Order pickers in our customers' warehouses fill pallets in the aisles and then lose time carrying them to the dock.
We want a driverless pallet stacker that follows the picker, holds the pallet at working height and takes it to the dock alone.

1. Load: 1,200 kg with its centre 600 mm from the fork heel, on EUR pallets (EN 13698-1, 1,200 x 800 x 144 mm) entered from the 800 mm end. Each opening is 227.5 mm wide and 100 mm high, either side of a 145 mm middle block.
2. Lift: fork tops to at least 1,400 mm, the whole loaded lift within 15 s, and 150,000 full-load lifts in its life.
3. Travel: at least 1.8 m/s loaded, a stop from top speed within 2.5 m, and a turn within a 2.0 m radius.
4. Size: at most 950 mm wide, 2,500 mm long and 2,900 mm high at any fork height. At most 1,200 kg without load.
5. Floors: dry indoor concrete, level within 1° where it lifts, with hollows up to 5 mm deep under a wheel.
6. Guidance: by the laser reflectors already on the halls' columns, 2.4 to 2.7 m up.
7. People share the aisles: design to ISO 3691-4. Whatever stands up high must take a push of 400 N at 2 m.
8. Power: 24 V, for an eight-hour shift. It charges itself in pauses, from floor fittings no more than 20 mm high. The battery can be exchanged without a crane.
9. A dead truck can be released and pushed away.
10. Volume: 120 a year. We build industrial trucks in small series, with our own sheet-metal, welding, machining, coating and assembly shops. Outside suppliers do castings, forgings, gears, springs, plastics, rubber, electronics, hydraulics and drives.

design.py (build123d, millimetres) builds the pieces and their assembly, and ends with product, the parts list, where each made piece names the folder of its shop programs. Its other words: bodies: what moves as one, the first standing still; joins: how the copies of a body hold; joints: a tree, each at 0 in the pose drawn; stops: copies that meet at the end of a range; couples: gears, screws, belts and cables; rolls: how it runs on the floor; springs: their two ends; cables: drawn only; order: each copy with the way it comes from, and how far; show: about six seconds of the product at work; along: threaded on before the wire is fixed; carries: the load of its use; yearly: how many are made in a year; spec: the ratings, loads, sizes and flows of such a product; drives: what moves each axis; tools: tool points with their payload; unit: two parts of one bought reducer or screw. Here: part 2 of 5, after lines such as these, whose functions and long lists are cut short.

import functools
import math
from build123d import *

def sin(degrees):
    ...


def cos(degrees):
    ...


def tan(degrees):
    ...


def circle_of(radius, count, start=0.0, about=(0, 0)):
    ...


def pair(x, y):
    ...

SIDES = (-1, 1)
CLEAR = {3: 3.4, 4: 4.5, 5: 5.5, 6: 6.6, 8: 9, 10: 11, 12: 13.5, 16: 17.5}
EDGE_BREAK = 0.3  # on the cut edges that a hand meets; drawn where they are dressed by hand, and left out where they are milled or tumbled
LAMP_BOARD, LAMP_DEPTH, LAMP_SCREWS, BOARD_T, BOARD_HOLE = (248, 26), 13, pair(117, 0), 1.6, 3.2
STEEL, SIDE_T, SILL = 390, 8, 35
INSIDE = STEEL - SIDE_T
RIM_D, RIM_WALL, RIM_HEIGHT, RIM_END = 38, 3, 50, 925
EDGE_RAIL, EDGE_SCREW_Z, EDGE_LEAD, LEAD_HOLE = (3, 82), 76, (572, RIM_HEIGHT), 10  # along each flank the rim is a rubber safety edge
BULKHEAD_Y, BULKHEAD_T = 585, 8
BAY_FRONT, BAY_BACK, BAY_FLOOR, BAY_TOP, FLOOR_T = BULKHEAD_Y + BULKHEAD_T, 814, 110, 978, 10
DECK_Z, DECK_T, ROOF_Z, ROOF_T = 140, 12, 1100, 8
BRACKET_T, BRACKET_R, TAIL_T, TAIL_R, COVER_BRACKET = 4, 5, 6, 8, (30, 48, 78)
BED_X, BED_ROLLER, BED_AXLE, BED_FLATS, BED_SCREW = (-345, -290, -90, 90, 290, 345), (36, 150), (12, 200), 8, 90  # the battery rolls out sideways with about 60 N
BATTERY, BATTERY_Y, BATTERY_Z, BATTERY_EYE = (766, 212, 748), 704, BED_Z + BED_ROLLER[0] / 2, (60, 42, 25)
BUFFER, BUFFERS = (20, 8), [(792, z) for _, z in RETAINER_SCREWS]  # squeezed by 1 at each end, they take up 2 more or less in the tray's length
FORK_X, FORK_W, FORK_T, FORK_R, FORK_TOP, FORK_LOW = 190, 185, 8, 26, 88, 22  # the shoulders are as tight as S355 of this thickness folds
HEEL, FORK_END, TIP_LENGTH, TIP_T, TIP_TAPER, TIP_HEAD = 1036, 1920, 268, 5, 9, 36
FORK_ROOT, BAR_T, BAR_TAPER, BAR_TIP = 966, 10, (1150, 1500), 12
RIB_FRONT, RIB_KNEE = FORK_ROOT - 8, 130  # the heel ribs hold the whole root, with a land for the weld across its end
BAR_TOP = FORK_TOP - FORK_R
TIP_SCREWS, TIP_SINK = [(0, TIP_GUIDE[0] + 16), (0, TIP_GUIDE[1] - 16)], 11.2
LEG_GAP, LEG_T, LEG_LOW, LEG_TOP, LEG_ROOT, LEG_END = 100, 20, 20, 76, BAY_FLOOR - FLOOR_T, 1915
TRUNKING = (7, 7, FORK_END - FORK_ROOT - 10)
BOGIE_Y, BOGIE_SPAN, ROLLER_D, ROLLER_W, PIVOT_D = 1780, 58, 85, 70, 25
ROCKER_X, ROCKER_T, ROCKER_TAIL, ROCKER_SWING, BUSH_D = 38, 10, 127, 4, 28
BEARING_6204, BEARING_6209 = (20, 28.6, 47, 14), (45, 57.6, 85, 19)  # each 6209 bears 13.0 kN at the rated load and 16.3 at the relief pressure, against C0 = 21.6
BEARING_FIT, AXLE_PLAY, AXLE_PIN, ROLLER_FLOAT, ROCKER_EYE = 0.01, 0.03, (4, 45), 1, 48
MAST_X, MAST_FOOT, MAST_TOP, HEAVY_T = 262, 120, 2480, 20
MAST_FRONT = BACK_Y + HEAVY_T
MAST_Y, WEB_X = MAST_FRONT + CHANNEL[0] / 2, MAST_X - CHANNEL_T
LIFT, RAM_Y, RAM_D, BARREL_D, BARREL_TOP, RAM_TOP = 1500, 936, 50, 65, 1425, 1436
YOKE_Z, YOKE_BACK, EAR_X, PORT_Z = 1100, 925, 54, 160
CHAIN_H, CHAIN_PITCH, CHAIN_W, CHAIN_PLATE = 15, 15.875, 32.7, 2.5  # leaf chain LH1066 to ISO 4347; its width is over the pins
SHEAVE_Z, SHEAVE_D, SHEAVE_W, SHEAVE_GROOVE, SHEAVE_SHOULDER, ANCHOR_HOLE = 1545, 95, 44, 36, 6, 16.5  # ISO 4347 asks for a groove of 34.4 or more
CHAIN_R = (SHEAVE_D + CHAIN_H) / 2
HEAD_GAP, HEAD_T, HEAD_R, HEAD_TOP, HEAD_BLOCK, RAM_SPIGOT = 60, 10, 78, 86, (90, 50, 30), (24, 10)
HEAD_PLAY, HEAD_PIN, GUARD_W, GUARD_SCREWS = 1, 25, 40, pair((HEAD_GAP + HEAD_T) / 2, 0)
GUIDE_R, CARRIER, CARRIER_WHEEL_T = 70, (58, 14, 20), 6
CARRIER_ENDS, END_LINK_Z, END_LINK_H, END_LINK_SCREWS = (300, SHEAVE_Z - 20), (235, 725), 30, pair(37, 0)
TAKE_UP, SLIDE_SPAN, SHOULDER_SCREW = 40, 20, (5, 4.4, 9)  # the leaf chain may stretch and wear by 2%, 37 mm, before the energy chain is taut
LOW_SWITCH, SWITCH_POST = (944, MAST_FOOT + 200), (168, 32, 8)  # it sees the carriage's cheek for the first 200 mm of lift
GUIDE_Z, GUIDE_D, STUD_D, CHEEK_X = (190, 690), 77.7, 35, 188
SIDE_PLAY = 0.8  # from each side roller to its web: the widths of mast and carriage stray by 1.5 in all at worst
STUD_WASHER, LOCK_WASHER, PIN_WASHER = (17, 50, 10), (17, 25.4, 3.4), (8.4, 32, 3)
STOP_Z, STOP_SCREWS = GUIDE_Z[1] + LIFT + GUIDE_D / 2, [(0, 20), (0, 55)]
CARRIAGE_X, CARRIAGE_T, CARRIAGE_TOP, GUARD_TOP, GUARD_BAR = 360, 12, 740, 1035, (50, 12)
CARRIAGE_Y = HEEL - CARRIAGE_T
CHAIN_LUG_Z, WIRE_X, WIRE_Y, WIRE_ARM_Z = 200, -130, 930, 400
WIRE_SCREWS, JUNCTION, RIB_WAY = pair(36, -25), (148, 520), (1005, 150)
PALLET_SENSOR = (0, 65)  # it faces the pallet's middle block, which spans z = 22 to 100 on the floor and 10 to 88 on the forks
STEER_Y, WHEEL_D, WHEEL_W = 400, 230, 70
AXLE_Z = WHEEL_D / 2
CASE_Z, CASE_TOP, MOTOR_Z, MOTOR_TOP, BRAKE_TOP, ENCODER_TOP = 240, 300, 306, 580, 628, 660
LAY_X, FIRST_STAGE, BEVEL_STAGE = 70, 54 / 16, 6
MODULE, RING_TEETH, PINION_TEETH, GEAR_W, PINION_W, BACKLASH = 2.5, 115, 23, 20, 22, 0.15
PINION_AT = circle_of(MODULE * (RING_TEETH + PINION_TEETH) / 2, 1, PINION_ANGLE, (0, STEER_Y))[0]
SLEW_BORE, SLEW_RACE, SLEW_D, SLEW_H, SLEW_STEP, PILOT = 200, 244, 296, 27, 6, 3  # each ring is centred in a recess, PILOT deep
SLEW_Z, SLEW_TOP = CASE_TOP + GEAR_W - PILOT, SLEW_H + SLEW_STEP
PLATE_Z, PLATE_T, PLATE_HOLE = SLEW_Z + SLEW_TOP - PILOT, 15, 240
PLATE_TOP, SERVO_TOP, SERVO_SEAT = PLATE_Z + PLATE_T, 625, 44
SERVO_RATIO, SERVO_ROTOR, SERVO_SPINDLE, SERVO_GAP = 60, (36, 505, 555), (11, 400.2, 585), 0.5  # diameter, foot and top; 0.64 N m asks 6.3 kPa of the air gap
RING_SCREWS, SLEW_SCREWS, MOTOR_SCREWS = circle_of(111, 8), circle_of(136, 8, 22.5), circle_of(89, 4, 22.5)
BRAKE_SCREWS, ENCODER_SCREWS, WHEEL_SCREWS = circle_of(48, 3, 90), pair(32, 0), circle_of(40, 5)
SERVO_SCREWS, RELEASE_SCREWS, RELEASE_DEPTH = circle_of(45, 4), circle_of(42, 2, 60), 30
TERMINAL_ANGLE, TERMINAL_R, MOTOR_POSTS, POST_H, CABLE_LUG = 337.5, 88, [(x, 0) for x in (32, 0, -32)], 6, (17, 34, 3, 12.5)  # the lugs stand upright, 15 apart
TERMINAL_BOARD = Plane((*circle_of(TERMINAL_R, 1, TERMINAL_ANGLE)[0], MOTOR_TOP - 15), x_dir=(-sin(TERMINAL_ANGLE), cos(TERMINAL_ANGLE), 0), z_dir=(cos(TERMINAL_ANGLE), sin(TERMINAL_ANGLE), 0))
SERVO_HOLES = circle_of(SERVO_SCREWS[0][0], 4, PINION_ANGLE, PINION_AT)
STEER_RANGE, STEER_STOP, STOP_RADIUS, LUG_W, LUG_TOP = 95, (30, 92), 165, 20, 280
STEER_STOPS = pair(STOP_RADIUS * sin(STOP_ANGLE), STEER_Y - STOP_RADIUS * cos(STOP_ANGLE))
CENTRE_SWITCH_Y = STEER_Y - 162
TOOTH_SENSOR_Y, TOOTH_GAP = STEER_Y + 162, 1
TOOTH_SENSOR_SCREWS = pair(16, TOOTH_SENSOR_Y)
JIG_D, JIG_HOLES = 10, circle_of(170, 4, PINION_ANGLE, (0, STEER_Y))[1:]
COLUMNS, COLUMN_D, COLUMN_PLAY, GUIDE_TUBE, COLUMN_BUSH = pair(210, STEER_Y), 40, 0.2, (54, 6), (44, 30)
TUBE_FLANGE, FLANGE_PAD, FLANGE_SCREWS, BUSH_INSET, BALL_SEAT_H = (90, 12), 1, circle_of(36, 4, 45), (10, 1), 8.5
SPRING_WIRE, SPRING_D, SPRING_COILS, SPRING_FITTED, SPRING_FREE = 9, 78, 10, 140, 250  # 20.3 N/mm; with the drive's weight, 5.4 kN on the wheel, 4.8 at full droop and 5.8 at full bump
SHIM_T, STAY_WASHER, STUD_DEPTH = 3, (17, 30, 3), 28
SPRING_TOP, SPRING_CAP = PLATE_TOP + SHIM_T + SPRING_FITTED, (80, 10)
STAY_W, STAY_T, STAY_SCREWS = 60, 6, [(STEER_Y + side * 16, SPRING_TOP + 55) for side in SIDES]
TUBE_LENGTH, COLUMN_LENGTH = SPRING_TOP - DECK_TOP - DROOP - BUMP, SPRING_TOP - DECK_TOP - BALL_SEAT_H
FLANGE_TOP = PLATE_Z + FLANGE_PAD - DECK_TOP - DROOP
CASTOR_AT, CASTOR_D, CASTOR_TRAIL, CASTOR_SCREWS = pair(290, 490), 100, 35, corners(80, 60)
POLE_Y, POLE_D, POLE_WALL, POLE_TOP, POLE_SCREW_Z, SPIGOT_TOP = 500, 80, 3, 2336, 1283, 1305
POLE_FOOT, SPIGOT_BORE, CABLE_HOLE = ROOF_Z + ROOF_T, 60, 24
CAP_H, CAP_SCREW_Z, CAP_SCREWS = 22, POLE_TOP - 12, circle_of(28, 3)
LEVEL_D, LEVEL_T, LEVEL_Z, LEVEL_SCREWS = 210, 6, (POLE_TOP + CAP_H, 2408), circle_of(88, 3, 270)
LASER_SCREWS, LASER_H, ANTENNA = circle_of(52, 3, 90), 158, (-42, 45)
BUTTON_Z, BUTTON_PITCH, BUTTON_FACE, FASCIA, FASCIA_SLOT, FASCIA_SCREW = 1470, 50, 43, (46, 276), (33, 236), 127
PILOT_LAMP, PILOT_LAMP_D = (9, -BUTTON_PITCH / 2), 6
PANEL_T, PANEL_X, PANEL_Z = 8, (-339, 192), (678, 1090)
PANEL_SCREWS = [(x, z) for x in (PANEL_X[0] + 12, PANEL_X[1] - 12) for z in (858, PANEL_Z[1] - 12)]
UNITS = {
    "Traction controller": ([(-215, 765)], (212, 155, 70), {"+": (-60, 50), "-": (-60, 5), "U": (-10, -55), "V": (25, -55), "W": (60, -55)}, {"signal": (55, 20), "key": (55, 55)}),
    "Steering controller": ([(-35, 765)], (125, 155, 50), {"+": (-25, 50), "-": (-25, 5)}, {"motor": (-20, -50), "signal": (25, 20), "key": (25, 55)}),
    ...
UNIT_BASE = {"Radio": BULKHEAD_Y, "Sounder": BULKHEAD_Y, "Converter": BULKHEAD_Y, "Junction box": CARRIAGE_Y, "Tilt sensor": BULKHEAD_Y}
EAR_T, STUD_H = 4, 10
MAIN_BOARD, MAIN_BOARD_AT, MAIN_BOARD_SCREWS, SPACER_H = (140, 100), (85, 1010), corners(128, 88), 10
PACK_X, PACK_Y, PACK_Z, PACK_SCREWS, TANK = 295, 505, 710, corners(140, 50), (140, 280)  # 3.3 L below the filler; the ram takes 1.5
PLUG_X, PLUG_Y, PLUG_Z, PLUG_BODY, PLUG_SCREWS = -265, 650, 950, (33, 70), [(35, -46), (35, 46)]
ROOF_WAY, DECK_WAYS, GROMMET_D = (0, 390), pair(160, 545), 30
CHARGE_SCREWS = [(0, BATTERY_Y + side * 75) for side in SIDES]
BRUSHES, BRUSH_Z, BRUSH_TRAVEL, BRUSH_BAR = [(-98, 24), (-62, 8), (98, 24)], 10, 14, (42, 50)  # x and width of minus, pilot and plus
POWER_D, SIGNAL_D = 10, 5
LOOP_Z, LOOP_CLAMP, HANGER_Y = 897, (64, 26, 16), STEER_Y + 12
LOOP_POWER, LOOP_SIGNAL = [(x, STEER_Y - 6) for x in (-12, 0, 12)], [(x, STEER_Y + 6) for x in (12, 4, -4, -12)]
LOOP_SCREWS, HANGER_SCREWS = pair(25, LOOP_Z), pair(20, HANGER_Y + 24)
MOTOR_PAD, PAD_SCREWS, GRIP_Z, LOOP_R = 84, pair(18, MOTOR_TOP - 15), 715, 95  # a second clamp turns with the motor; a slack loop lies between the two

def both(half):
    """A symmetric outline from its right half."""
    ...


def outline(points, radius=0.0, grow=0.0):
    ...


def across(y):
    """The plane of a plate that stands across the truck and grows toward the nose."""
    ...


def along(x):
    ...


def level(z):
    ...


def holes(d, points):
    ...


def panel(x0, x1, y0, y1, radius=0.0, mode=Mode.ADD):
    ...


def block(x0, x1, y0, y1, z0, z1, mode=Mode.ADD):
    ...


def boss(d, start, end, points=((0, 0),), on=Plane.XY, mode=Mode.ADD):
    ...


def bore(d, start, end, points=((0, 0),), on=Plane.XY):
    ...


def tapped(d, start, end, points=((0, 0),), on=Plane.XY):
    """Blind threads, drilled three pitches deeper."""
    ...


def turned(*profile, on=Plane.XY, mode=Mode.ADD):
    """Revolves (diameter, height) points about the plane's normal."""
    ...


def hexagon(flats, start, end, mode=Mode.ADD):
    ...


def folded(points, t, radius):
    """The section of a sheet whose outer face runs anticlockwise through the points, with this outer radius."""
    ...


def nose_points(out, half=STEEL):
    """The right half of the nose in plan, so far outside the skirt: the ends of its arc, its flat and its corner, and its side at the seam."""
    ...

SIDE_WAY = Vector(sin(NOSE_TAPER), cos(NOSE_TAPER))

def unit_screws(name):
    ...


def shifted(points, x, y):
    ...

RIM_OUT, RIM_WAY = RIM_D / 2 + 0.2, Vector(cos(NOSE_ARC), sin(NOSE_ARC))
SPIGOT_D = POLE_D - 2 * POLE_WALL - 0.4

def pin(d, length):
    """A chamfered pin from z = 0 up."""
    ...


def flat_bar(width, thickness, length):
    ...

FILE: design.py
def make_cylinder_yoke():
    with BuildPart() as part:
        with BuildSketch():
            add(outline(both([(95, MAST_FRONT), (70, YOKE_BACK)])))
            panel(-CARRIER[0] / 2 - 3, CARRIER[0] / 2 + 3, MAST_FRONT - 10, RAM_Y - GUIDE_R + 1.5, 2, Mode.SUBTRACT)
            holes(BARREL_D + 1, [(0, RAM_Y)])
            holes(ANCHOR_HOLE, [(0, RAM_Y - CHAIN_R)])
        extrude(amount=HEAVY_T)
        tapped(10, 0, 20, pair(EAR_X, HEAVY_T / 2), across(YOKE_BACK))
    return part.part


def make_lift_stop():
    with BuildPart() as part:
        with BuildSketch():
            panel(-30, 30, 0, 75, 3)
            holes(10, STOP_SCREWS)
        extrude(amount=HEAVY_T)
    return part.part


def make_switch_post():
    (y, z), (_, width, t) = LOW_SWITCH, SWITCH_POST
    with BuildPart() as part:
        with BuildSketch():
            panel(y - width / 2, y + width / 2, MAST_FOOT, z + 22)
            holes(18, [LOW_SWITCH])
        extrude(amount=t)
    return part.part


def make_crosshead():
    """It sits on the ram's shoulder, and the cheeks stand on it: 33 MPa under them at the relief pressure."""
    with BuildPart() as part:
        Box(*HEAD_BLOCK, align=(Align.CENTER, Align.CENTER, Align.MIN))
        bore(CLEAR[12], 0, HEAD_BLOCK[2])
        bore(RAM_SPIGOT[0], 0, RAM_SPIGOT[1])
    return part.part


def make_sheave_cheek():
    foot = RAM_TOP + HEAD_BLOCK[2] - SHEAVE_Z
    with BuildPart() as part:
        with BuildSketch() as sketch:
            add(outline(both([(HEAD_BLOCK[1] / 2, foot), (HEAD_R, -30), (HEAD_R, 40), (GUARD_W, HEAD_TOP)])))
            fillet(sketch.vertices().filter_by_position(Axis.Y, foot + 1, HEAD_TOP), 40)
            holes(HEAD_PIN, [(0, 0)])
        extrude(amount=HEAD_T)
        tapped(5, 0, 10, [(0, HEAD_T / 2)], across(HEAD_TOP))
    return part.part


def make_chain_guard():
    """It bridges the cheeks, clear of both chains, and keeps them from jumping off."""
    with BuildPart() as part:
        with BuildSketch():
            RectangleRounded(HEAD_GAP + 2 * HEAD_T + 6, GUARD_W, 4)
            holes(CLEAR[6], GUARD_SCREWS)
        extrude(amount=BRACKET_T)
    return part.part


GROOVE_LEAD = 1.5


def make_sheave():
    seat, flange, side, wall, shoulder = BEARING_6209[2] - BEARING_FIT, SHEAVE_D + 22, SHEAVE_W / 2, SHEAVE_GROOVE / 2, SHEAVE_SHOULDER / 2
    half = [(seat - 8, shoulder), (seat, shoulder), (seat, side - 0.5), (seat + 1, side), (flange, side), (flange, wall + GROOVE_LEAD), (flange - 2 * GROOVE_LEAD, wall), (SHEAVE_D, wall)]
    with BuildPart() as part:
        turned(*half, *((d, -z) for d, z in reversed(half)))
    return part.part


def make_sheave_sleeve():
    """Its collar spaces the inner rings as the sheave's shoulder does the outer ones; sheave and wheels go into the head on it as one."""
    seat, end, shoulder = BEARING_6209[0] + BEARING_FIT, (HEAD_GAP - HEAD_PLAY) / 2, SHEAVE_SHOULDER / 2
    half = [(seat + 8, shoulder), (seat, shoulder), (seat, end - 1), (seat - 2, end), (HEAD_PIN + 2, end), (HEAD_PIN, end - 1)]
    with BuildPart() as part:
        turned(*half, *((d, -z) for d, z in reversed(half)))
    return part.part


def make_carrier_wheel():
    """One runs free on each side of the sheave, under the energy chain's side band."""
    return ring(BEARING_6209[0] + 0.3, 2 * GUIDE_R, CARRIER_WHEEL_T)


PIN_LENGTH = HEAD_GAP + 2 * HEAD_T + 0.5


def make_sheave_pin():
    """It slides in, and its washer seats on its end, so that nothing squeezes the cheeks."""
    d, head = HEAD_PIN - 0.04, PIN_WASHER[1]
    with BuildPart() as part:
        turned((0, -3), (head - 1, -3), (head, -2.5), (head, 0), (d, 0), (d, PIN_LENGTH - 1), (d - 1.2, PIN_LENGTH), (0, PIN_LENGTH))
        tapped(8, PIN_LENGTH, PIN_LENGTH - 16)
    return part.part


# Carriage and forks

def make_carriage_plate():
    with BuildPart() as part:
        with BuildSketch():
            panel(-CARRIAGE_X, CARRIAGE_X, FORK_LOW, CARRIAGE_TOP)
            with Locations(*pair(FORK_X, 0)):
                RectangleRounded(FORK_W + 1, 2 * FORK_TOP, FORK_R, mode=Mode.SUBTRACT)
            panel(-75, 75, 260, 660, 30, Mode.SUBTRACT)
            holes(18, [PALLET_SENSOR])
            with Locations(*pair(282, 585)):
                RectangleRounded(106, 230, 30, mode=Mode.SUBTRACT)
            holes(4, unit_screws("Junction box") + shifted(END_LINK_SCREWS, 0, END_LINK_Z[1]))
        extrude(amount=CARRIAGE_T)
    return part.part


def make_carriage_cheek():
    front = MAST_Y - 32
    with BuildPart() as part:
        with BuildSketch():
            add(outline([(front, MAST_FOOT), (FORK_ROOT, MAST_FOOT), (FORK_ROOT + 6, FORK_TOP), (CARRIAGE_Y, FORK_TOP), (CARRIAGE_Y, CARRIAGE_TOP - 15), (front, CARRIAGE_TOP - 15),
                         (front, 640), (930, 560), (915, 320), (front, 250)]))
            holes(STUD_D, [(MAST_Y, z) for z in GUIDE_Z])
            holes(CLEAR[8], [(975, z) for z in GUIDE_Z])  # for the boring and welding jigs
        extrude(amount=HEAVY_T)
    return part.part


def make_heel_rib():
    with BuildPart() as part:
        with BuildSketch():
            add(outline([(RIB_FRONT, FORK_LOW), (CARRIAGE_Y, FORK_LOW), (CARRIAGE_Y, 440), (CARRIAGE_Y - 12, 440), (RIB_FRONT, RIB_KNEE)]))
            holes(12.5, [RIB_WAY])
        extrude(amount=CARRIAGE_T)
    return part.part


def make_chain_lug():
    with BuildPart() as part:
        with BuildSketch():
            add(outline(both([(25, 975), (55, CARRIAGE_Y)])))
            holes(ANCHOR_HOLE, [(0, RAM_Y + CHAIN_R)])
        extrude(amount=HEAVY_T)
    return part.part


def make_wire_arm():
    with BuildPart() as part:
        with BuildSketch():
            panel(-12, 12, -12, CARRIAGE_Y - WIRE_Y)
            holes(6, [(0, 0)])
        extrude(amount=ROOF_T)
    return part.part


def make_guard_post():
    """Its sawn ends stand free, and are dressed."""
    with BuildPart() as part:
        add(flat_bar(*GUARD_BAR, GUARD_TOP - FORK_LOW))
        chamfer(part.edges().filter_by(Axis.Z, reverse=True), EDGE_BREAK)
    return part.part


def make_guard_rail():
    return flat_bar(*GUARD_BAR, 2 * CARRIAGE_X)


def make_guard_slat():
    return flat_bar(*GUARD_BAR, GUARD_TOP - GUARD_BAR[0] - CARRIAGE_TOP)


def fork_blank():
    with BuildPart() as part:
        extrude(across(FORK_ROOT) * folded(both([(FORK_W / 2, FORK_LOW), (FORK_W / 2, FORK_TOP)]), FORK_T, FORK_R), FORK_END - FORK_ROOT, dir=(0, 1, 0))
        with BuildSketch(level(FORK_TOP)):
            with Locations((0, BOGIE_Y)):
                RectangleRounded(ROLLER_W + 8, 2 * BOGIE_SPAN + ROLLER_D, 10)
        extrude(amount=-FORK_T, mode=Mode.SUBTRACT)
    return part.part


def make_fork():
    """It runs through the carriage plate, and is welded to both its faces by 8 mm fillets with peened toes, to the heel ribs and to the cheek.
    Its flanges and the rollers' window are dressed."""
    with BuildPart() as part:
        add(fork_blank())
        window = [edge for face in part.faces() for wire in face.inner_wires() for edge in wire.edges()]
        chamfer([*part.edges().filter_by(Axis.Y).group_by(Axis.Z)[0], *window], EDGE_BREAK)
    return part.part


def make_fork_bar():
    (deep, slim), end = BAR_TAPER, FORK_END - 8
    with BuildPart() as part:
        extrude(outline([(FORK_ROOT, FORK_LOW), (deep, FORK_LOW), (slim, BAR_TOP - BAR_TIP), (end, BAR_TOP - BAR_TIP), (end, BAR_TOP), (FORK_ROOT, BAR_TOP)]), BAR_T)
    return part.part


def make_fork_tip():
    root = FORK_W / 2 - FORK_R
    way = Vector(-sin(TIP_TAPER), cos(TIP_TAPER))
    with BuildPart() as part:
        with BuildSketch(Plane((root, 0, 0), x_dir=(way.Y, -way.X, 0), z_dir=-way)):
            add(folded([(FORK_R, FORK_LOW + 6), (FORK_R, FORK_TOP), (-10, FORK_TOP)], TIP_T, FORK_R))
            panel(-10, 0, 0, FORK_TOP, mode=Mode.SUBTRACT)
        extrude(amount=TIP_LENGTH / way.Y, dir=way)
        mirror(about=Plane.YZ)
        extrude(level(FORK_TOP - TIP_T) * outline(both([(root, 0), (root - TIP_LENGTH * tan(TIP_TAPER), TIP_LENGTH)])), TIP_T)
        with Locations(*((x, y, FORK_TOP) for x, y in TIP_SCREWS)):
            CounterSinkHole(CLEAR[5] / 2, TIP_SINK / 2, counter_sink_angle=90)
    return part.part


# Drive unit

def make_drive_plate():
    with BuildPart() as part:
        with BuildSketch():
            add(outline(both([(70, 215), (262, 355), (262, 445), (170, BULKHEAD_Y - 10)]), 20))
            holes(PLATE_HOLE, [(0, STEER_Y)])
            holes(SERVO_SEAT, [PINION_AT])
            holes(CLEAR[8], shifted(SLEW_SCREWS, 0, STEER_Y))
            holes(6, SERVO_HOLES)
            holes(CLEAR[12], STEER_STOPS)
            holes(18, [(0, CENTRE_SWITCH_Y)])
            holes(JIG_D, JIG_HOLES)
            holes(LEAD_HOLE, [(0, TOOTH_SENSOR_Y)])
            holes(CLEAR[5], TOOTH_SENSOR_SCREWS)
            holes(GUIDE_TUBE[0], COLUMNS)
            holes(8, [p for at in COLUMNS for p in shifted(FLANGE_SCREWS, *at)])
        extrude(amount=PLATE_T)
        bore(TUBE_FLANGE[0] + 1, 0, FLANGE_PAD, COLUMNS)
        bore(SLEW_D, 0, PILOT, [(0, STEER_Y)])
    return part.part


def make_guide_tube():
    """Centred in the drive plate and screwed under it by its flange; its ends meet the deck and the spring's cap."""
    (d, wall), (seat, length), (flange, t), top = GUIDE_TUBE, COLUMN_BUSH, TUBE_FLANGE, TUBE_LENGTH
    low, high, way, spigot = length + BUSH_INSET[0], top - length - BUSH_INSET[1], d - 2 * wall, d - 0.04
    with BuildPart() as part:
        turned((way, low), (seat, low), (seat, 0.5), (seat + 1, 0), (d - 1, 0), (d, 0.5), (d, FLANGE_TOP - t), (flange, FLANGE_TOP - t), (flange, FLANGE_TOP),
               (spigot, FLANGE_TOP), (spigot, top - 1), (spigot - 2, top), (seat + 1, top), (seat, top - 0.5), (seat, high), (way, high))
        bore(CLEAR[8], FLANGE_TOP - t, FLANGE_TOP, FLANGE_SCREWS)
    return part.part


def gear_outline(teeth):
    """Involute teeth at 20 degrees; the first points along x."""
    pitch = MODULE * teeth / 2
    base, root, tip = pitch * cos(20), pitch - 1.25 * MODULE, pitch + MODULE
    start = max(base, root)

    def flank(radius, side, turn):
        pressure = math.acos(min(base / radius, 1))
        half = (math.pi * MODULE / 2 - BACKLASH) / (2 * pitch) + tan(20) - math.radians(20) - math.tan(pressure) + pressure
        return circle_of(radius, 1, turn + side * math.degrees(half))[0]

    edges = []
    for turn in (360 * k / teeth for k in range(teeth)):
        for side in SIDES:
            edges.append(Edge.make_spline([flank(start + (tip - start) * share, side, turn) for share in (0, 0.15, 0.4, 0.7, 1)]))
            if root < start:
                edges.append(Edge.make_line(flank(root, side, turn), flank(start, side, turn)))
        edges.append(Edge.make_line(flank(tip, -1, turn), flank(tip, 1, turn)))
        edges.append(Edge.make_line(flank(root, 1, turn), flank(root, -1, turn + 360 / teeth)))
    return Face(Wire(edges))


def make_ring_gear():
    with BuildPart() as part:
        extrude(gear_outline(RING_TEETH), GEAR_W, dir=(0, 0, 1))
        turned((0, 0), (SLEW_BORE + 2, 0), (SLEW_BORE, 1), (SLEW_BORE, GEAR_W - PILOT), (SLEW_RACE, GEAR_W - PILOT), (SLEW_RACE, GEAR_W - 0.5), (SLEW_RACE + 1, GEAR_W), (0, GEAR_W),
               mode=Mode.SUBTRACT)
        bore(CLEAR[8], 0, GEAR_W, RING_SCREWS)
    return part.part


PINION_BORE, KEY_W, KEY_H, KEYWAY_TO, SERVO_SHAFT = 25, 8, 7, 15.8, 32  # keyway to DIN 6885; the key bears 87 MPa at the controller's limit


def make_pinion():
    with BuildPart() as part:
        extrude(gear_outline(PINION_TEETH), PINION_W, dir=(0, 0, 1))
        bore(PINION_BORE, 0, PINION_W)
        block(0, KEYWAY_TO, -KEY_W / 2, KEY_W / 2, 0, PINION_W, Mode.SUBTRACT)
    return part.part


def make_steering_stop():
    d, length = STEER_STOP
    with BuildPart() as part:
        turned((0, -length), (d - 2, -length), (d, 1 - length), (d, -0.5), (d - 1, 0), (0, 0))
        tapped(12, 0, -24)
    return part.part


def make_guide_column():
    """It stands on a ball seat over a wide hole, so that the carrier's bushes square and space it before it is tightened; the deck stays as welded."""
    with BuildPart() as part:
        add(pin(COLUMN_D - COLUMN_PLAY, COLUMN_LENGTH))
        tapped(16, 0, STUD_DEPTH + 3)
        tapped(16, COLUMN_LENGTH, COLUMN_LENGTH - STUD_DEPTH - 3)
    return part.part


def make_column_stay():
    """It ties a column's head to the side plate; its wide holes let it settle where the column stands."""
    reach, foot = INSIDE - COLUMNS[1][0], SPRING_TOP + SPRING_CAP[1]
    screws = shifted(STAY_SCREWS, -STEER_Y, -foot)
    with BuildPart() as part:
        extrude(Plane.XZ * folded([(-STAY_W / 2, 0), (reach, 0), (reach, screws[0][1] + 15)], STAY_T, TAIL_R + STAY_T), STAY_W / 2, both=True)
        with BuildSketch():
            SlotCenterToCenter(5, CLEAR[16] + 1)
        extrude(amount=STAY_T, mode=Mode.SUBTRACT)
        bore(CLEAR[10], reach - STAY_T, reach, screws, Plane.YZ)
    return part.part


def make_spring_cap():
    """Its stud is long enough for the nut to draw the spring down from its free length."""
    return ring(CLEAR[16], *SPRING_CAP)


def make_spring_shim():
    """It sets the wheel's load: one more under each spring adds 120 N."""
    return ring(GUIDE_TUBE[0] + 0.5, SPRING_CAP[0], SHIM_T)


def ring(inner, outer, height):
    with BuildPart() as part:
        boss(outer, 0, height)
        bore(inner, 0, height)
    return part.part


def make_drive_spring():
    return ring(SPRING_D - 2 * SPRING_WIRE, SPRING_D, SPRING_FITTED)


# Pole

BUTTONS = [(0, BUTTON_PITCH * k) for k in range(2, -3, -1)]
FASCIA_SCREWS = [(0, side * FASCIA_SCREW) for side in SIDES]


def fascia_slot():
    with BuildSketch(mode=Mode.PRIVATE) as sketch:
        SlotOverall(FASCIA_SLOT[1], FASCIA_SLOT[0], rotation=90)
    return sketch.sketch


def make_pole():
    """Its origin lies at the middle button."""
    with BuildPart() as part:
        boss(POLE_D, POLE_FOOT - BUTTON_Z, POLE_TOP - BUTTON_Z)
        bore(POLE_D - 2 * POLE_WALL, POLE_FOOT - BUTTON_Z, POLE_TOP - BUTTON_Z)
        extrude(Plane.XZ * fascia_slot(), POLE_D, mode=Mode.SUBTRACT)
        bore(3, 0, POLE_D, FASCIA_SCREWS, Plane.XZ)
        bore(CLEAR[6], -POLE_D, POLE_D, [(0, POLE_SCREW_Z - BUTTON_Z), (0, CAP_SCREW_Z - BUTTON_Z)], Plane.XZ)
    return part.part


def make_button_panel():
    with BuildPart() as part:
        with BuildSketch():
            SlotOverall(FASCIA[1], FASCIA[0], rotation=90)
        extrude(amount=-8)
        fillet(part.faces().sort_by(Axis.Z)[-1].edges(), 1.5)
        bore(POLE_D, -FASCIA[1], FASCIA[1], [(0, -BUTTON_FACE)], Plane.XZ)
        extrude(level(-2.5) * fascia_slot(), -10, mode=Mode.SUBTRACT)
        bore(22.3, 0, -10, BUTTONS)
        bore(PILOT_LAMP_D + 0.2, 0, -10, [PILOT_LAMP])
        bore(CLEAR[3], 0, -10, FASCIA_SCREWS)
    return part.part


def make_pole_cap():
    with BuildPart() as part:
        turned((CABLE_HOLE, -25), (SPIGOT_D - 2, -25), (SPIGOT_D, -24), (SPIGOT_D, 0), (POLE_D + 4, 0), (POLE_D + 4, CAP_H - 1), (POLE_D + 2, CAP_H), (CABLE_HOLE, CAP_H))
        tapped(6, CAP_H, CAP_H - 13, CAP_SCREWS)
        for side in SIDES:
            tapped(6, side * POLE_D / 2, side * 25, [(0, CAP_SCREW_Z - POLE_TOP)], Plane.XZ)
    return part.part


def make_head_plate():
    with BuildPart() as part:
        with BuildSketch():
            Circle(LEVEL_D / 2)
            holes(CABLE_HOLE + 12, [(0, 0)])
            holes(CLEAR[6], CAP_SCREWS)
            holes(CLEAR[8], LEVEL_SCREWS)
            holes(CLEAR[8], [ANTENNA])
        extrude(amount=LEVEL_T)
    return part.part


def make_levelling_plate():
    with BuildPart() as part:
        with BuildSketch():
            Circle(LEVEL_D / 2)
            holes(CABLE_HOLE, [(0, 0)])
            holes(CLEAR[6], LASER_SCREWS)
            holes(CLEAR[8], LEVEL_SCREWS)
        extrude(amount=LEVEL_T)
    return part.part


# Panel and boards

PANEL_UNITS = [name for name in UNITS if name not in UNIT_BASE]


def make_electrical_panel():
    with BuildPart() as part:
        with BuildSketch():
            panel(*PANEL_X, *PANEL_Z, 8)
            holes(CLEAR[8], PANEL_SCREWS)
            holes(4, [p for name in PANEL_UNITS for p in unit_screws(name)])
            holes(3, shifted(MAIN_BOARD_SCREWS, *MAIN_BOARD_AT))
        extrude(amount=PANEL_T)
    return part.part


def board(size, screws):
    with BuildPart() as part:
        with BuildSketch():
            Rectangle(*size)
            holes(BOARD_HOLE, screws)
        extrude(amount=BOARD_T)
    return part.part


def make_lamp_board():
    return board(LAMP_BOARD, LAMP_SCREWS)


def make_distribution_board():
    return board(MAIN_BOARD, MAIN_BOARD_SCREWS)


# Standard parts

CAP_HEAD = {3: 5.5, 4: 7, 5: 8.5, 6: 10, 8: 13, 10: 16, 12: 18, 16: 24}
BUTTON_HEAD = {3: 5.7, 4: 7.6, 5: 9.5, 6: 10.5, 8: 14, 10: 17.5}
HEX_HEAD = {8: 5.3}
SOCKET = {3: 2.5, 4: 3, 5: 4, 6: 5, 8: 6, 10: 8, 12: 10, 16: 14}
NUT = {6: (8, 2), 8: (13, 6.8), 16: (24, 14.8), 18: (24, 4)}

@functools.cache
def make_screw(name):
    standard, size = name.split()
    d, length = map(float, size.lstrip("M").split("x"))
    shank = [(0, -length), (d - min(1.2, 0.24 * d), -length), (d, min(0.6, 0.12 * d) - length)]
    with BuildPart() as part:
        if standard == "ISO4762":
            turned(*shank, (d, 0), (CAP_HEAD[d], 0), (CAP_HEAD[d], 0.9 * d), (CAP_HEAD[d] - 0.2 * d, d), (0, d))
            hexagon(SOCKET[d], 0.45 * d, d, Mode.SUBTRACT)
        elif standard == "ISO7380":
            head = BUTTON_HEAD[d]
            turned(*shank, (d, 0), (head, 0), (head, 0.08 * d), (0.85 * head, 0.3 * d), (0.5 * head, 0.55 * d), (0, 0.55 * d))
            hexagon(0.62 * d, 0.15 * d, d, Mode.SUBTRACT)
        elif standard == "ISO10642":
            turned(*shank, (d, -0.62 * d), (2.24 * d, 0), (0, 0))
            hexagon(0.6 * d, -0.44 * d, 0, Mode.SUBTRACT)
        elif standard == "ISO4017":
            turned(*shank, (d, 0), (0, 0))
            hexagon(NUT[d][0], 0, HEX_HEAD[d])
        elif standard == "ROD":
            turned(*shank, (d, 0), (0, 0))
        elif standard == "ISO4026":
            turned(*shank, (d, 0), (0, 0))
            hexagon(d / 2, -d / 2, 0, Mode.SUBTRACT)
        else:
            turned((0, -length), (0.2 * d, -length), (d, 0.8 * d - length), (d, 0), (1.9 * d, 0), (1.9 * d, 0.48 * d), (1.25 * d, 0.83 * d), (0, 0.83 * d))
            hexagon(0.6 * d, 0.38 * d, d, Mode.SUBTRACT)
    return part.part


def make_nut(d):
    with BuildPart() as part:
        hexagon(NUT[d][0], 0, NUT[d][1])
        bore(d, 0, NUT[d][1])
    return part.part


def make_inner_ring(bearing):
    return ring(bearing[0], bearing[1], bearing[3])


def make_outer_ring(bearing):
    return ring(bearing[1] + 0.6, bearing[2], bearing[3])


BALL_R, BALL_SEAT = 22, (19, 30, 6.2)  # spherical washer and conical seat to DIN 6319, for M16


def make_conical_seat():
    hole, d, height = BALL_SEAT
    with BuildPart() as part:
        turned((hole, 0), (d, 0), (d, height), (d - 2, height), (hole, height - (d - 2 - hole) / 2 * tan(30)))
    return part.part


def make_spherical_washer():
    _, d, height = BALL_SEAT
    with BuildPart() as part:
        boss(d, 0, BALL_SEAT_H)
        with Locations((0, 0, height - (d - 2) / 2 * tan(30) + BALL_R / cos(30))):
            Sphere(BALL_R, mode=Mode.INTERSECT)
        bore(17, 0, BALL_SEAT_H)
    return part.part


def make_rocker_bush():
    with BuildPart() as part:
        turned((PIVOT_D, 1.5), (35, 1.5), (35, 0), (BUSH_D, 0), (BUSH_D, 0.5 - ROCKER_T), (PIVOT_D + 2.4, -ROCKER_T), (PIVOT_D, -ROCKER_T))
    return part.part


def make_trunking():
    width, height, length = TRUNKING
    with BuildPart() as part:
        block(-width / 2, width / 2, 0, length, -height / 2, height / 2)
        block(1 - width / 2, width / 2 - 1, 0, length, 1 - height / 2, height / 2 - 1, Mode.SUBTRACT)
    return part.part


def make_shoulder_screw():
    d, length, head = SHOULDER_SCREW
    with BuildPart() as part:
        turned((0, -7), (3.2, -7), (4, -6.6), (4, 0), (d, 0), (d, length), (head, length), (head, length + 4), (0, length + 4))
        hexagon(SOCKET[4], length + 1.5, length + 4, Mode.SUBTRACT)
    return part.part


def make_buffer():
    d, height = BUFFER
    with BuildPart() as part:
        turned((0, 0), (d, 0), (0.84 * d, -height), (0, -height))
    return part.part


def make_battery_roller_axle():
    (d, length), collar = BED_AXLE, BED_ROLLER[1] / 2 + 0.1
    with BuildPart() as part:
        boss(d, -length / 2, length / 2, on=Plane.XZ)
        for side in SIDES:
            boss(d + 4, side * collar, side * (collar + 2), on=Plane.XZ)
            for face in SIDES:
                block(-d, d, side * (collar + 2), side * length, face * BED_FLATS / 2, face * d, Mode.SUBTRACT)
            bore(CLEAR[5], -d, d, [(0, side * BED_SCREW)])
    return part.part


def make_insert():
    with BuildPart() as part:
        boss(6, 0, -6)
        bore(5, 0, -6)
    return part.part


def make_key():
    with BuildPart() as part:
        block(KEYWAY_TO - 0.3 - KEY_H, KEYWAY_TO - 0.3, -KEY_W / 2, KEY_W / 2, 1.5, PINION_W - 0.5)
    return part.part


def make_board_spacer():
    with BuildPart() as part:
        hexagon(5.5, 0, SPACER_H)
        boss(3, 0, -5)
        bore(3, SPACER_H, SPACER_H - 7)
    return part.part


def make_grommet(wall):
    with BuildPart() as part:
        turned((25, -2), (33, -2), (33, 0), (GROMMET_D, 0), (GROMMET_D, wall), (36, wall), (36, wall + 2), (25, wall + 2))
    return part.part


def make_tube_plug():
    with BuildPart() as part:
        turned((0, 5), (RIM_D - 8, 5), (RIM_D, 2), (RIM_D, 0), (RIM_D - 2 * RIM_WALL + 0.6, 0), (RIM_D - 2 * RIM_WALL + 0.6, -14), (26, -16), (26, 0), (0, 0))
    return part.part


# Bought units of the running gear; gear teeth inside them are drawn at their pitch surfaces

AXLE = Plane((0, 0, AXLE_Z), x_dir=(0, 1, 0), z_dir=(1, 0, 0))
LAYSHAFT = Plane(origin=(LAY_X, 0, 0))


def make_gearbox():
    with BuildPart() as part:
        turned((0, CASE_Z), (250, CASE_Z), (270, CASE_Z + 10), (270, CASE_TOP), (SLEW_BORE - 0.06, CASE_TOP), (SLEW_BORE - 0.06, MOTOR_Z - 1), (SLEW_BORE - 2, MOTOR_Z), (0, MOTOR_Z))
        turned((0, 27), (90, 27), (100, 42), (170, 42), (170, 104), (120, 114), (0, 114), on=AXLE)
        with BuildSketch(level(AXLE_Z)):
            panel(43, 103, -52, 52, 14)
        extrude(amount=CASE_Z - AXLE_Z)
        block(-LUG_W / 2, LUG_W / 2, -172, -130, 256, LUG_TOP)  # the lug that meets the steering stops and trips the centre switch
        turned((0, 20), (45.1, 20), (45.1, 78), (150, 78), (150, 99), (0, 99), on=AXLE, mode=Mode.SUBTRACT)
        turned((0, 160), (26.1, 160), (26.1, 252), (114, 252), (114, 280), (0, 280), on=LAYSHAFT, mode=Mode.SUBTRACT)
        turned((0, 252), (40, 252), (40, MOTOR_Z - 5), (110, MOTOR_Z - 5), (110, MOTOR_Z), (0, MOTOR_Z), mode=Mode.SUBTRACT)
        bore(8, CASE_TOP, CASE_TOP - 18, RING_SCREWS)
        bore(8, MOTOR_Z, MOTOR_Z - 16, MOTOR_SCREWS)
    return part.part


def make_input_pinion():
    with BuildPart() as part:
        boss(31.6, 252.1, 298)
        bore(20, 268, 298)
        block(8, 11, -7, 7, 268, 298)
    return part.part


def make_layshaft():
    with BuildPart() as part:
        turned((0, 165), (16.4, 165), (23.6, 187), (23.6, 192), (26, 192), (26, 254), (107.6, 254), (107.6, 278), (0, 278))
    return part.part


def make_output_shaft():
    with BuildPart() as part:
        turned((0, -2), (48, -2), (49.94, -1), (49.94, 8), (104, 8), (104, 26), (45, 26), (45, 78.8), (100, 78.8), (144, 82.4), (144, 98), (0, 98))
        bore(12, 8, 26, WHEEL_SCREWS)
    return part.part


def make_wheel_centre():
    half = WHEEL_W / 2
    with BuildPart() as part:
        turned((50, -6), (150, -6), (166, -half), (180, -half), (180, half), (166, half), (150, 8), (50, 8))
        bore(CLEAR[12], -6, 8, WHEEL_SCREWS)
    return part.part


def tyre(inner, outer, width, edge):
    with BuildPart() as part:
        Cylinder(outer / 2, width)
        fillet(part.edges().filter_by(GeomType.CIRCLE), edge)
        bore(inner, -width, width)
    return part.part


def make_load_roller():
    with BuildPart() as part:
        add(tyre(41, ROLLER_D, ROLLER_W, 3))
        for side in SIDES:
            bore(BEARING_6204[2] - BEARING_FIT, side * ROLLER_W / 2, side * (ROLLER_W / 2 - BEARING_6204[3]))
    return part.part


def make_traction_motor():
    with BuildPart() as part:
        turned((25.1, MOTOR_Z - 4), (109.95, MOTOR_Z - 4), (109.95, MOTOR_Z), (196, MOTOR_Z), (196, MOTOR_Z + 12), (150, MOTOR_Z + 12), (150, MOTOR_TOP - 30), (160, MOTOR_TOP - 30),
               (160, MOTOR_TOP), (25.1, MOTOR_TOP), (25.1, MOTOR_TOP - 34), (91, MOTOR_TOP - 34), (91, MOTOR_Z + 34), (25.1, MOTOR_Z + 34))
        with BuildSketch(level(PLATE_TOP + 10)):
            with PolarLocations(76, 24):
                Rectangle(7, 5)
        extrude(amount=MOTOR_TOP - PLATE_TOP - 40)
        block(-26, 26, -MOTOR_PAD, -60, MOTOR_TOP - 30, MOTOR_TOP)
        bore(6, MOTOR_PAD, MOTOR_PAD - 15, PAD_SCREWS, Plane.XZ)
        with BuildSketch(TERMINAL_BOARD):
            Rectangle(96, 30)
        extrude(amount=-30)
        boss(16, 0, POST_H, MOTOR_POSTS, TERMINAL_BOARD)
        bore(8, POST_H, POST_H - 16, MOTOR_POSTS, TERMINAL_BOARD)
        bore(6, MOTOR_TOP, MOTOR_TOP - 16, BRAKE_SCREWS)
        bore(CLEAR[8], MOTOR_Z, MOTOR_Z + 12, MOTOR_SCREWS)
    return part.part


def make_cable_lug():
    width, length, t, barrel = CABLE_LUG
    with BuildPart() as part:
        with BuildSketch():
            panel(-width / 2, width / 2, -width / 2, length / 2, 4)
            holes(8.4, [(0, 0)])
        extrude(amount=t)
        boss(barrel, 20 - length, -length, [(0, barrel / 2 + 0.5)], Plane.XZ)
    return part.part


def make_traction_rotor():
    with BuildPart() as part:
        turned((0, 270), (19, 270), (19.96, 271), (19.96, 298), (25, 298), (25, MOTOR_Z + 34.2), (90, MOTOR_Z + 34.2), (90, MOTOR_TOP - 34.2), (25, MOTOR_TOP - 34.2),
               (25, MOTOR_TOP + 6), (19.96, MOTOR_TOP + 6), (19.96, MOTOR_TOP + 26), (10, MOTOR_TOP + 26), (10, BRAKE_TOP + 20), (0, BRAKE_TOP + 20))
        block(7.97, 15, -10, 10, 270, 298, Mode.SUBTRACT)
        block(7.97, 15, -10, 10, MOTOR_TOP + 6, MOTOR_TOP + 26, Mode.SUBTRACT)
    return part.part


def make_brake():
    height = BRAKE_TOP - MOTOR_TOP
    with BuildPart() as part:
        turned((40, 0), (116, 0), (116, height), (40, height), (40, 14.2), (84, 14.2), (84, 5.8), (40, 5.8))
        bore(CLEAR[6], 0, height, BRAKE_SCREWS)
        bore(4, height, height - 10, ENCODER_SCREWS)
        bore(6, height, height - RELEASE_DEPTH, RELEASE_SCREWS)
    return part.part


def make_release_screw():
    """Turned home by hand, the two draw the armature off the disc, so that a dead truck can be pushed. They stand 3 clear in service."""
    with BuildPart() as part:
        turned((0, 6 - RELEASE_DEPTH), (6, 6 - RELEASE_DEPTH), (6, 3), (12, 3), (12, 13), (22, 13), (22, 19), (0, 19))
    return part.part


def make_brake_disc():
    with BuildPart() as part:
        turned((20, 6), (82, 6), (82, 14), (34, 14), (34, 26), (20, 26))
        block(8, 11, -7, 7, 6, 26)
    return part.part


def make_encoder():
    with BuildPart() as part:
        with BuildSketch():
            SlotOverall(76, 14)
            holes(CLEAR[4], ENCODER_SCREWS)
        extrude(amount=EAR_T)
        boss(52, 0, ENCODER_TOP - BRAKE_TOP)
        bore(10.1, 0, 22)
    return part.part


def make_slewing_inner_ring():
    race = SLEW_RACE - 0.05
    with BuildPart() as part:
        turned((SLEW_BORE, 0), (race - 1, 0), (race, 0.5), (race, 11), (race + 10, 16), (race, 21), (race, SLEW_H), (SLEW_BORE, SLEW_H))
        bore(CLEAR[8], 0, SLEW_H, RING_SCREWS)
    return part.part


def make_slewing_outer_ring():
    race, rim = SLEW_RACE + 0.15, SLEW_D - 0.05
    with BuildPart() as part:
        turned((race, SLEW_STEP), (rim, SLEW_STEP), (rim, SLEW_TOP - 0.8), (rim - 1.6, SLEW_TOP), (race, SLEW_TOP), (race, 21), (race + 10, 16), (race, 11))
        bore(8, SLEW_TOP, SLEW_TOP - 22, SLEW_SCREWS)
    return part.part


def make_steering_motor():
    nose, (rotor, low, high), (spindle, foot, top) = CASE_TOP + GEAR_W + 5, SERVO_ROTOR, SERVO_SPINDLE
    with BuildPart() as part:
        turned((0, nose), (SERVO_SEAT - 2, nose), (SERVO_SEAT - 0.05, nose + 1), (SERVO_SEAT - 0.05, PLATE_TOP), (72, PLATE_TOP), (72, 470), (78, 470), (78, 590), (58, 590), (58, SERVO_TOP), (0, SERVO_TOP))
        with BuildSketch(level(PLATE_TOP)):
            RectangleRounded(80, 80, 8, rotation=45)
            holes(CLEAR[6], SERVO_SCREWS)
        extrude(amount=8)
        boss(16, SERVO_TOP, SERVO_TOP + STUD_H, pair(14, 0))
        turned((0, nose), (SERVO_SHAFT + 0.1, nose), (SERVO_SHAFT + 0.1, 379.9), (56, 379.9), (56, 400.1), (0, 400.1), mode=Mode.SUBTRACT)
        bore(spindle + 0.1, foot - 0.2, top + 0.2)
        bore(rotor + 2 * SERVO_GAP, low - 0.2, high + 0.2)
    return part.part


def make_steering_rotor():
    """Its spindle drives the planetary head, whose last carrier ends the output shaft; the planets are left out"""
    with BuildPart() as part:
        boss(*SERVO_SPINDLE)
        boss(*SERVO_ROTOR)
    return part.part


def make_steering_shaft():
    with BuildPart() as part:
        turned((0, 0.5), (PINION_BORE - 1, 0.5), (PINION_BORE - 0.02, 1), (PINION_BORE - 0.02, PINION_W), (SERVO_SHAFT, PINION_W), (SERVO_SHAFT, 81), (55, 81), (55, 101), (0, 101))
        add(make_key(), mode=Mode.SUBTRACT)
        bore(6, 0, 18)
    return part.part


def make_proximity_switch(length):
    with BuildPart() as part:
        turned((0, 0), (17, 0), (18, 0.5), (18, length - 10), (12, length - 10), (12, length), (0, length))
    return part.part


def make_tooth_sensor():
    """It counts the ring gear's teeth, on the wheel's side of key and pinion."""
    with BuildPart() as part:
        block(-22, 22, TOOTH_SENSOR_Y - 10, TOOTH_SENSOR_Y + 10, CASE_TOP + 3, PLATE_Z)
        block(-10, 10, STEER_Y + MODULE * (RING_TEETH / 2 + 1) + TOOTH_GAP, TOOTH_SENSOR_Y, CASE_TOP + 3, CASE_TOP + GEAR_W - 3)
        bore(5, PLATE_Z, PLATE_Z - 13, TOOTH_SENSOR_SCREWS)
    return part.part


def make_castor_plate():
    with BuildPart() as part:
        with BuildSketch(level(DECK_Z - 6)):
            RectangleRounded(100, 85, 10)
            holes(CLEAR[8], CASTOR_SCREWS)
        extrude(amount=6)
        turned((0, 120), (50, 120), (50, 126), (30, 126), (30, DECK_Z - 6), (0, DECK_Z - 6))
    return part.part


def make_castor_fork():
    axle = [(CASTOR_TRAIL, CASTOR_D / 2)]
    with BuildPart() as part:
        with BuildSketch(Plane.YZ) as cheek:
            Polygon((CASTOR_TRAIL - 12, 34), (CASTOR_TRAIL + 22, 34), (24, 114), (-24, 114), align=None)
            fillet(cheek.vertices().group_by(Axis.Y)[0], 10)
        extrude(amount=27, both=True)
        block(-22, 22, -40, 80, 0, 108, Mode.SUBTRACT)
        turned((0, 108), (76, 108), (76, 133), (30.1, 133), (30.1, 126.1), (50.1, 126.1), (50.1, 119.9), (0, 119.9))
        boss(12, -22, 22, axle, Plane.YZ)
        for side in SIDES:
            boss(20, side * 20.2, side * 35, axle, Plane.YZ)
    return part.part


# Bought units of the lift

RAM = Plane(origin=(0, RAM_Y, 0))


def make_roller_stud():
    reach = WEB_X - CHEEK_X - HEAVY_T
    with BuildPart() as part:
        turned((0, -19), (STUD_D - 2, -19), (STUD_D - 0.03, -18), (STUD_D - 0.03, 0), (54, 0), (54, reach - 25.1), (45, reach - 25.1), (45, reach - 4.9), (50, reach - 4.9), (50, reach - 2.5), (24, reach - 2.5),
               (24, reach - SIDE_PLAY), (0, reach - SIDE_PLAY))
        bore(16, -19, 16)
    return part.part


def make_guide_roller():
    reach = WEB_X - CHEEK_X - HEAVY_T
    with BuildPart() as part:
        turned((45.1, reach - 25), (GUIDE_D - 2, reach - 25), (GUIDE_D, reach - 24), (GUIDE_D, reach - 4), (GUIDE_D - 4, reach - 2), (50.2, reach - 2), (50.2, reach - 5), (45.1, reach - 5))
    return part.part


def make_lift_cylinder():
    gland = BARREL_TOP - 60
    with BuildPart() as part:
        turned((0, MAST_FOOT - 15), (28, MAST_FOOT - 15), (30, MAST_FOOT - 14), (30, MAST_FOOT), (BARREL_D, MAST_FOOT), (BARREL_D, gland), (72, gland), (72, BARREL_TOP), (0, BARREL_TOP), on=RAM)
        block(-68, 68, YOKE_BACK, YOKE_BACK + 8, YOKE_Z - 5, YOKE_Z + HEAVY_T + 5)
        bore(CLEAR[10], 0, -8, pair(EAR_X, YOKE_Z + HEAVY_T / 2), across(YOKE_BACK))
        boss(28, 0, 50, [(RAM_Y, PORT_Z)], Plane.YZ)  # G3/8 port with the hose-burst valve
        turned((0, PORT_Z - 10), (55, PORT_Z - 10), (55, gland), (RAM_D + 0.1, gland), (RAM_D + 0.1, BARREL_TOP), (0, BARREL_TOP), on=RAM, mode=Mode.SUBTRACT)
        bore(15, 0, 50, [(RAM_Y, PORT_Z)], Plane.YZ)
    return part.part


def make_ram():
    collar = BARREL_TOP - 60 - LIFT / 2
    with BuildPart() as part:
        turned((0, collar - 40), (54.9, collar - 40), (54.9, collar), (RAM_D, collar), (RAM_D, RAM_TOP), (23.9, RAM_TOP), (23.9, RAM_TOP + 8), (22, RAM_TOP + 9), (0, RAM_TOP + 9))
        bore(12, RAM_TOP + 9, RAM_TOP - 16)
    return part.part


ANCHOR_EYE, ANCHOR_PIN, PIN_DROP, ANCHOR_W, ANCHOR_THREAD = 62, 6, 10, 38, (-45, 38)
TONGUES = [4 * CHAIN_PLATE * k for k in (-1, 0, 1)]  # the end link's three pairs of plates: six shear planes, 78 MPa in the pin at the rated load


def make_chain_anchor():
    with BuildPart() as part:
        boss(16, *ANCHOR_THREAD)
        block(-ANCHOR_W / 2, ANCHOR_W / 2, -9, 9, ANCHOR_THREAD[1], ANCHOR_EYE)
        for x in TONGUES:
            block(x - CHAIN_PLATE - 0.2, x + CHAIN_PLATE + 0.2, -CHAIN_H, CHAIN_H, ANCHOR_EYE - PIN_DROP - 8, ANCHOR_EYE, Mode.SUBTRACT)
        bore(ANCHOR_PIN, -ANCHOR_W, ANCHOR_W, [(0, ANCHOR_EYE - PIN_DROP)], Plane.YZ)
    return part.part


def make_anchor_pin():
    with BuildPart() as part:
        boss(ANCHOR_PIN, -ANCHOR_W / 2, ANCHOR_W / 2)
    return part.part


STANDING_LINKS = 18


def make_lift_chain():
    """The links at each end that never reach the sheave, as one piece; the running length between is among the cables"""
    pins = [(0, (k + 0.5) * CHAIN_PITCH) for k in range(STANDING_LINKS)]
    with BuildPart() as part:
        with BuildSketch(Plane.YZ):
            panel(-5, 5, 0, STANDING_LINKS * CHAIN_PITCH)
            with Locations(*pins):
                Circle(CHAIN_H / 2)
        extrude(amount=6 * CHAIN_PLATE, both=True)
        boss(ANCHOR_PIN, -CHAIN_W / 2, CHAIN_W / 2, pins, Plane.YZ)
        with BuildSketch(*(along(x) for x in TONGUES)):
            SlotCenterToCenter(2 * PIN_DROP, CHAIN_H - 1, 90)
            holes(ANCHOR_PIN + 0.05, [(0, -PIN_DROP)])
        extrude(amount=CHAIN_PLATE, both=True)
    return part.part


def make_energy_chain():
    """The links that ride with the crosshead, as one rigid piece; the lengths that change are among the cables"""
    width, height, pitch = CARRIER
    outer = GUIDE_R + height

    def band(inner, outer):
        with BuildSketch(Plane.YZ, mode=Mode.PRIVATE) as sketch:
            Circle(outer)
            Circle(inner, mode=Mode.SUBTRACT)
            panel(-outer, outer, -outer, 0, mode=Mode.SUBTRACT)
            panel(-outer, -inner, CARRIER_ENDS[0] - SHEAVE_Z, 0)
            panel(inner, outer, CARRIER_ENDS[1] - SHEAVE_Z, 0)
        return sketch.sketch

    with BuildPart() as part:
        extrude(band(GUIDE_R, outer), width / 2, both=True)
        extrude(band(GUIDE_R + 1.5, outer - 4.5), width / 2 - CARRIER_WHEEL_T, both=True, mode=Mode.SUBTRACT)
        with BuildSketch(Plane.YZ):
            with Locations(*((side * outer, -z) for side, end in zip(SIDES, CARRIER_ENDS) for z in range(pitch // 2, SHEAVE_Z - end - pitch, pitch))):
                Rectangle(6, 7)
            with PolarLocations(outer, 12, 7.5, 180):
                Rectangle(6, 7)
        extrude(amount=width, both=True, mode=Mode.SUBTRACT)
    return part.part


def make_end_link(slot=0):
    half, ear = CARRIER[0] / 2, END_LINK_SCREWS[1][0] + 7
    with BuildPart() as part:
        with BuildSketch():
            panel(-ear, ear, -END_LINK_H / 2 - slot, END_LINK_H / 2, 4)
            if slot:
                with Locations(*shifted(END_LINK_SCREWS, 0, -slot / 2)):
                    SlotOverall(slot + SHOULDER_SCREW[0], SHOULDER_SCREW[0] + 0.3, 90, mode=Mode.SUBTRACT)
            else:
                holes(CLEAR[4], END_LINK_SCREWS)
        extrude(amount=EAR_T)
        block(-half, half, -END_LINK_H / 2, END_LINK_H / 2, 0, 19)
        block(-4, 4, -END_LINK_H, END_LINK_H, 6, 17, Mode.SUBTRACT)
    return part.part


def make_sliding_link():
    return make_end_link(TAKE_UP + SLIDE_SPAN)


def make_height_encoder():
    with BuildPart() as part:
        block(-44, 44, -55, 5, 0, EAR_T)
        block(-26, 26, -62, 12, 0, 85)
        boss(14, 85, 100)
        bore(CLEAR[6], 0, EAR_T, WIRE_SCREWS)
    return part.part


def make_wire_end():
    with BuildPart() as part:
        hexagon(10, -12, 0)
        boss(6, 0, ROOF_T)
    return part.part


def make_power_pack():
    """Motor above, valve block in the middle, tank below."""
    back, tank, bottom = BULKHEAD_Y - PACK_Y, TANK[0], -35 - TANK[1]
    with BuildPart() as part:
        turned((0, bottom), (tank - 20, bottom), (tank, bottom + 10), (tank, -35), (114, -35), (114, 190), (104, 205), (50, 205), (44, 212), (0, 212))
        block(-58, 58, -66, back, -35, 35)
        block(-80, 80, back - 8, back, -36, 36)
        bore(CLEAR[8], 0, 8, PACK_SCREWS, across(back))
        boss(36, 60, 120, [(-25, 0)], Plane.XZ)
        boss(24, 60, 84, [(30, 0)], Plane.XZ)
        bore(15, 70, 84, [(30, 0)], Plane.XZ)
        boss(30, 50, 88, [(0, -70)], Plane.XZ)
        boss(12, 45, 70, [(-18, 160), (18, 130)], Plane.XZ)
    return part.part


# Bought electrics

CELL_PITCH = (BATTERY[0] - 12) / 12
CELLS = [((k - 5.5) * CELL_PITCH, 0) for k in range(12)]
BATTERY_POSTS = [(CELLS[0][0], 60), (CELLS[-1][0], 60)]


def make_battery_tray():
    length, width, height = BATTERY
    with BuildPart() as part:
        Box(length, width, height, align=(Align.CENTER, Align.CENTER, Align.MIN))
        block(6 - length / 2, length / 2 - 6, 6 - width / 2, width / 2 - 6, 6, height, Mode.SUBTRACT)
        with BuildSketch(along(-length / 2), along(length / 2 - 6)):  # the eyes by which it is pulled and hoisted
            panel(-BATTERY_EYE[0] / 2, BATTERY_EYE[0] / 2, height - 20, height + BATTERY_EYE[1], 15)
            holes(BATTERY_EYE[2], [(0, height + 15)])
        extrude(amount=6)
    return part.part


def make_battery_cells():
    length, width, height = BATTERY
    lid = height - 6
    with BuildPart() as part:
        block(6 - length / 2, length / 2 - 6, 6 - width / 2, width / 2 - 6, 6, lid)
        with BuildSketch(level(lid)):
            with GridLocations(CELL_PITCH, 0, 11, 1):
                Rectangle(2, width)
        extrude(amount=-20, mode=Mode.SUBTRACT)
        with BuildSketch(level(lid)):
            with Locations(*((x + CELL_PITCH / 2, 60 if k % 2 else -60) for k, (x, _) in enumerate(CELLS[:-1]))):
                SlotCenterToCenter(CELL_PITCH, 24)
        extrude(amount=18)
        boss(36, lid, lid + 28, CELLS)
        boss(24, lid, lid + 18, BATTERY_POSTS)
    return part.part


def make_battery_socket():
    foot, (y, z) = BAY_FRONT - PLUG_Y, (size / 2 for size in PLUG_BODY)
    with BuildPart() as part:
        block(0, 80, -y, y, -z, z)
        block(15, 55, foot, -y, -20, 20)
        block(15, 55, foot, foot + EAR_T, -56, 56)
        block(0, 22, 5 - y, y - 5, 6 - z, z - 6, Mode.SUBTRACT)
        block(13, 16, -5, 5, 5.5 - z, z - 5.5, Mode.SUBTRACT)
        bore(CLEAR[6], 0, -EAR_T, PLUG_SCREWS, across(foot))
    return part.part


def make_battery_plug():
    """The truck's isolator: it pulls out toward the bay's open side."""
    y, z = (size / 2 for size in PLUG_BODY)
    with BuildPart() as part:
        block(-60, 0, -y, y, -z, z)
        block(0, 20, 5 - y, y - 5, 6 - z, z - 6)
        block(13, 16, -5, 5, 5.5 - z, z - 5.5)  # the detent of its sprung contacts
        block(-95, -10, -y, -y - 8, -z, z)
        block(-87, -62, -y, -y - 8, 7 - z, z - 7, Mode.SUBTRACT)
    return part.part


def make_unit(name):
    centres, (width, height, depth), studs, sockets = UNITS[name]
    with BuildPart() as part:
        with BuildSketch():
            RectangleRounded(width, height, 4)
            holes(CLEAR[4], shifted(unit_screws(name), -centres[0][0], -centres[0][1]))
        extrude(amount=EAR_T)
        with BuildSketch():
            RectangleRounded(width - 28, height - 2, 6)
        extrude(amount=depth)
        chamfer(part.faces().sort_by(Axis.Z)[-1].edges(), 3)
        if studs:
            boss(14, depth, depth + STUD_H, studs.values())
        for x, y in sockets.values():
            block(x - 11, x + 11, y - 7, y + 7, depth, depth + STUD_H)
    return part.part


def make_cable_clamp():
    """Its two halves are drawn as one"""
    width, depth, height = LOOP_CLAMP
    with BuildPart() as part:
        block(-width / 2, width / 2, HANGER_Y - depth, HANGER_Y, -height / 2, height / 2)
        bore(POWER_D + 0.2, -height, height, LOOP_POWER)
        bore(SIGNAL_D + 0.2, -height, height, LOOP_SIGNAL)
        bore(CLEAR[4], 0, depth, shifted(LOOP_SCREWS, 0, -LOOP_Z), across(HANGER_Y))
    return part.part


def make_charging_contacts():
    low, high = BRUSH_BAR
    with BuildPart() as part:
        block(-60, 60, -90, 90, LEG_ROOT - 8, LEG_ROOT)
        block(-60, 60, -50, 50, 72, LEG_ROOT - 8)
        block(-116, 116, -50, 50, low - 6, 72)
        block(-110.2, 110.2, -44.2, 44.2, low, high + BRUSH_TRAVEL, Mode.SUBTRACT)
        for x, width in BRUSHES:
            block(x - width / 2 - 0.2, x + width / 2 + 0.2, -40.2, 40.2, 0, low, Mode.SUBTRACT)
        bore(CLEAR[8], LEG_ROOT - 8, LEG_ROOT, shifted(CHARGE_SCREWS, 0, -BATTERY_Y))
    return part.part


def make_charging_brushes():
    """Sprung and ramped, they hang below all but the wheels. Nose or forks first, they ride up on two floor plates, 15 high, that lie 48 to 125 each side of the drive tyre's track."""
    with BuildPart() as part:
        block(-110, 110, -44, 44, *BRUSH_BAR)
        for x, width in BRUSHES:
            extrude(along(x) * outline(both([(16, BRUSH_Z), (40, BRUSH_Z + 12), (40, BRUSH_BAR[0])])), width / 2, both=True)
    return part.part


def edge_path():
    """From where the scanner's view ends, round the nose's corner and along the right flank."""
    r = RIM_D / 2
    _, flat, corner, _ = nose_points(r)
    kink = corner + SIDE_WAY * ((STEEL + r - corner.X) / SIDE_WAY.X)
    with BuildLine(mode=Mode.PRIVATE) as path:
        TangentArc(flat, corner, tangent=RIM_WAY)
        FilletPolyline(corner, kink, (kink.X, RIM_END), radius=r + 5)
    return path.wire()
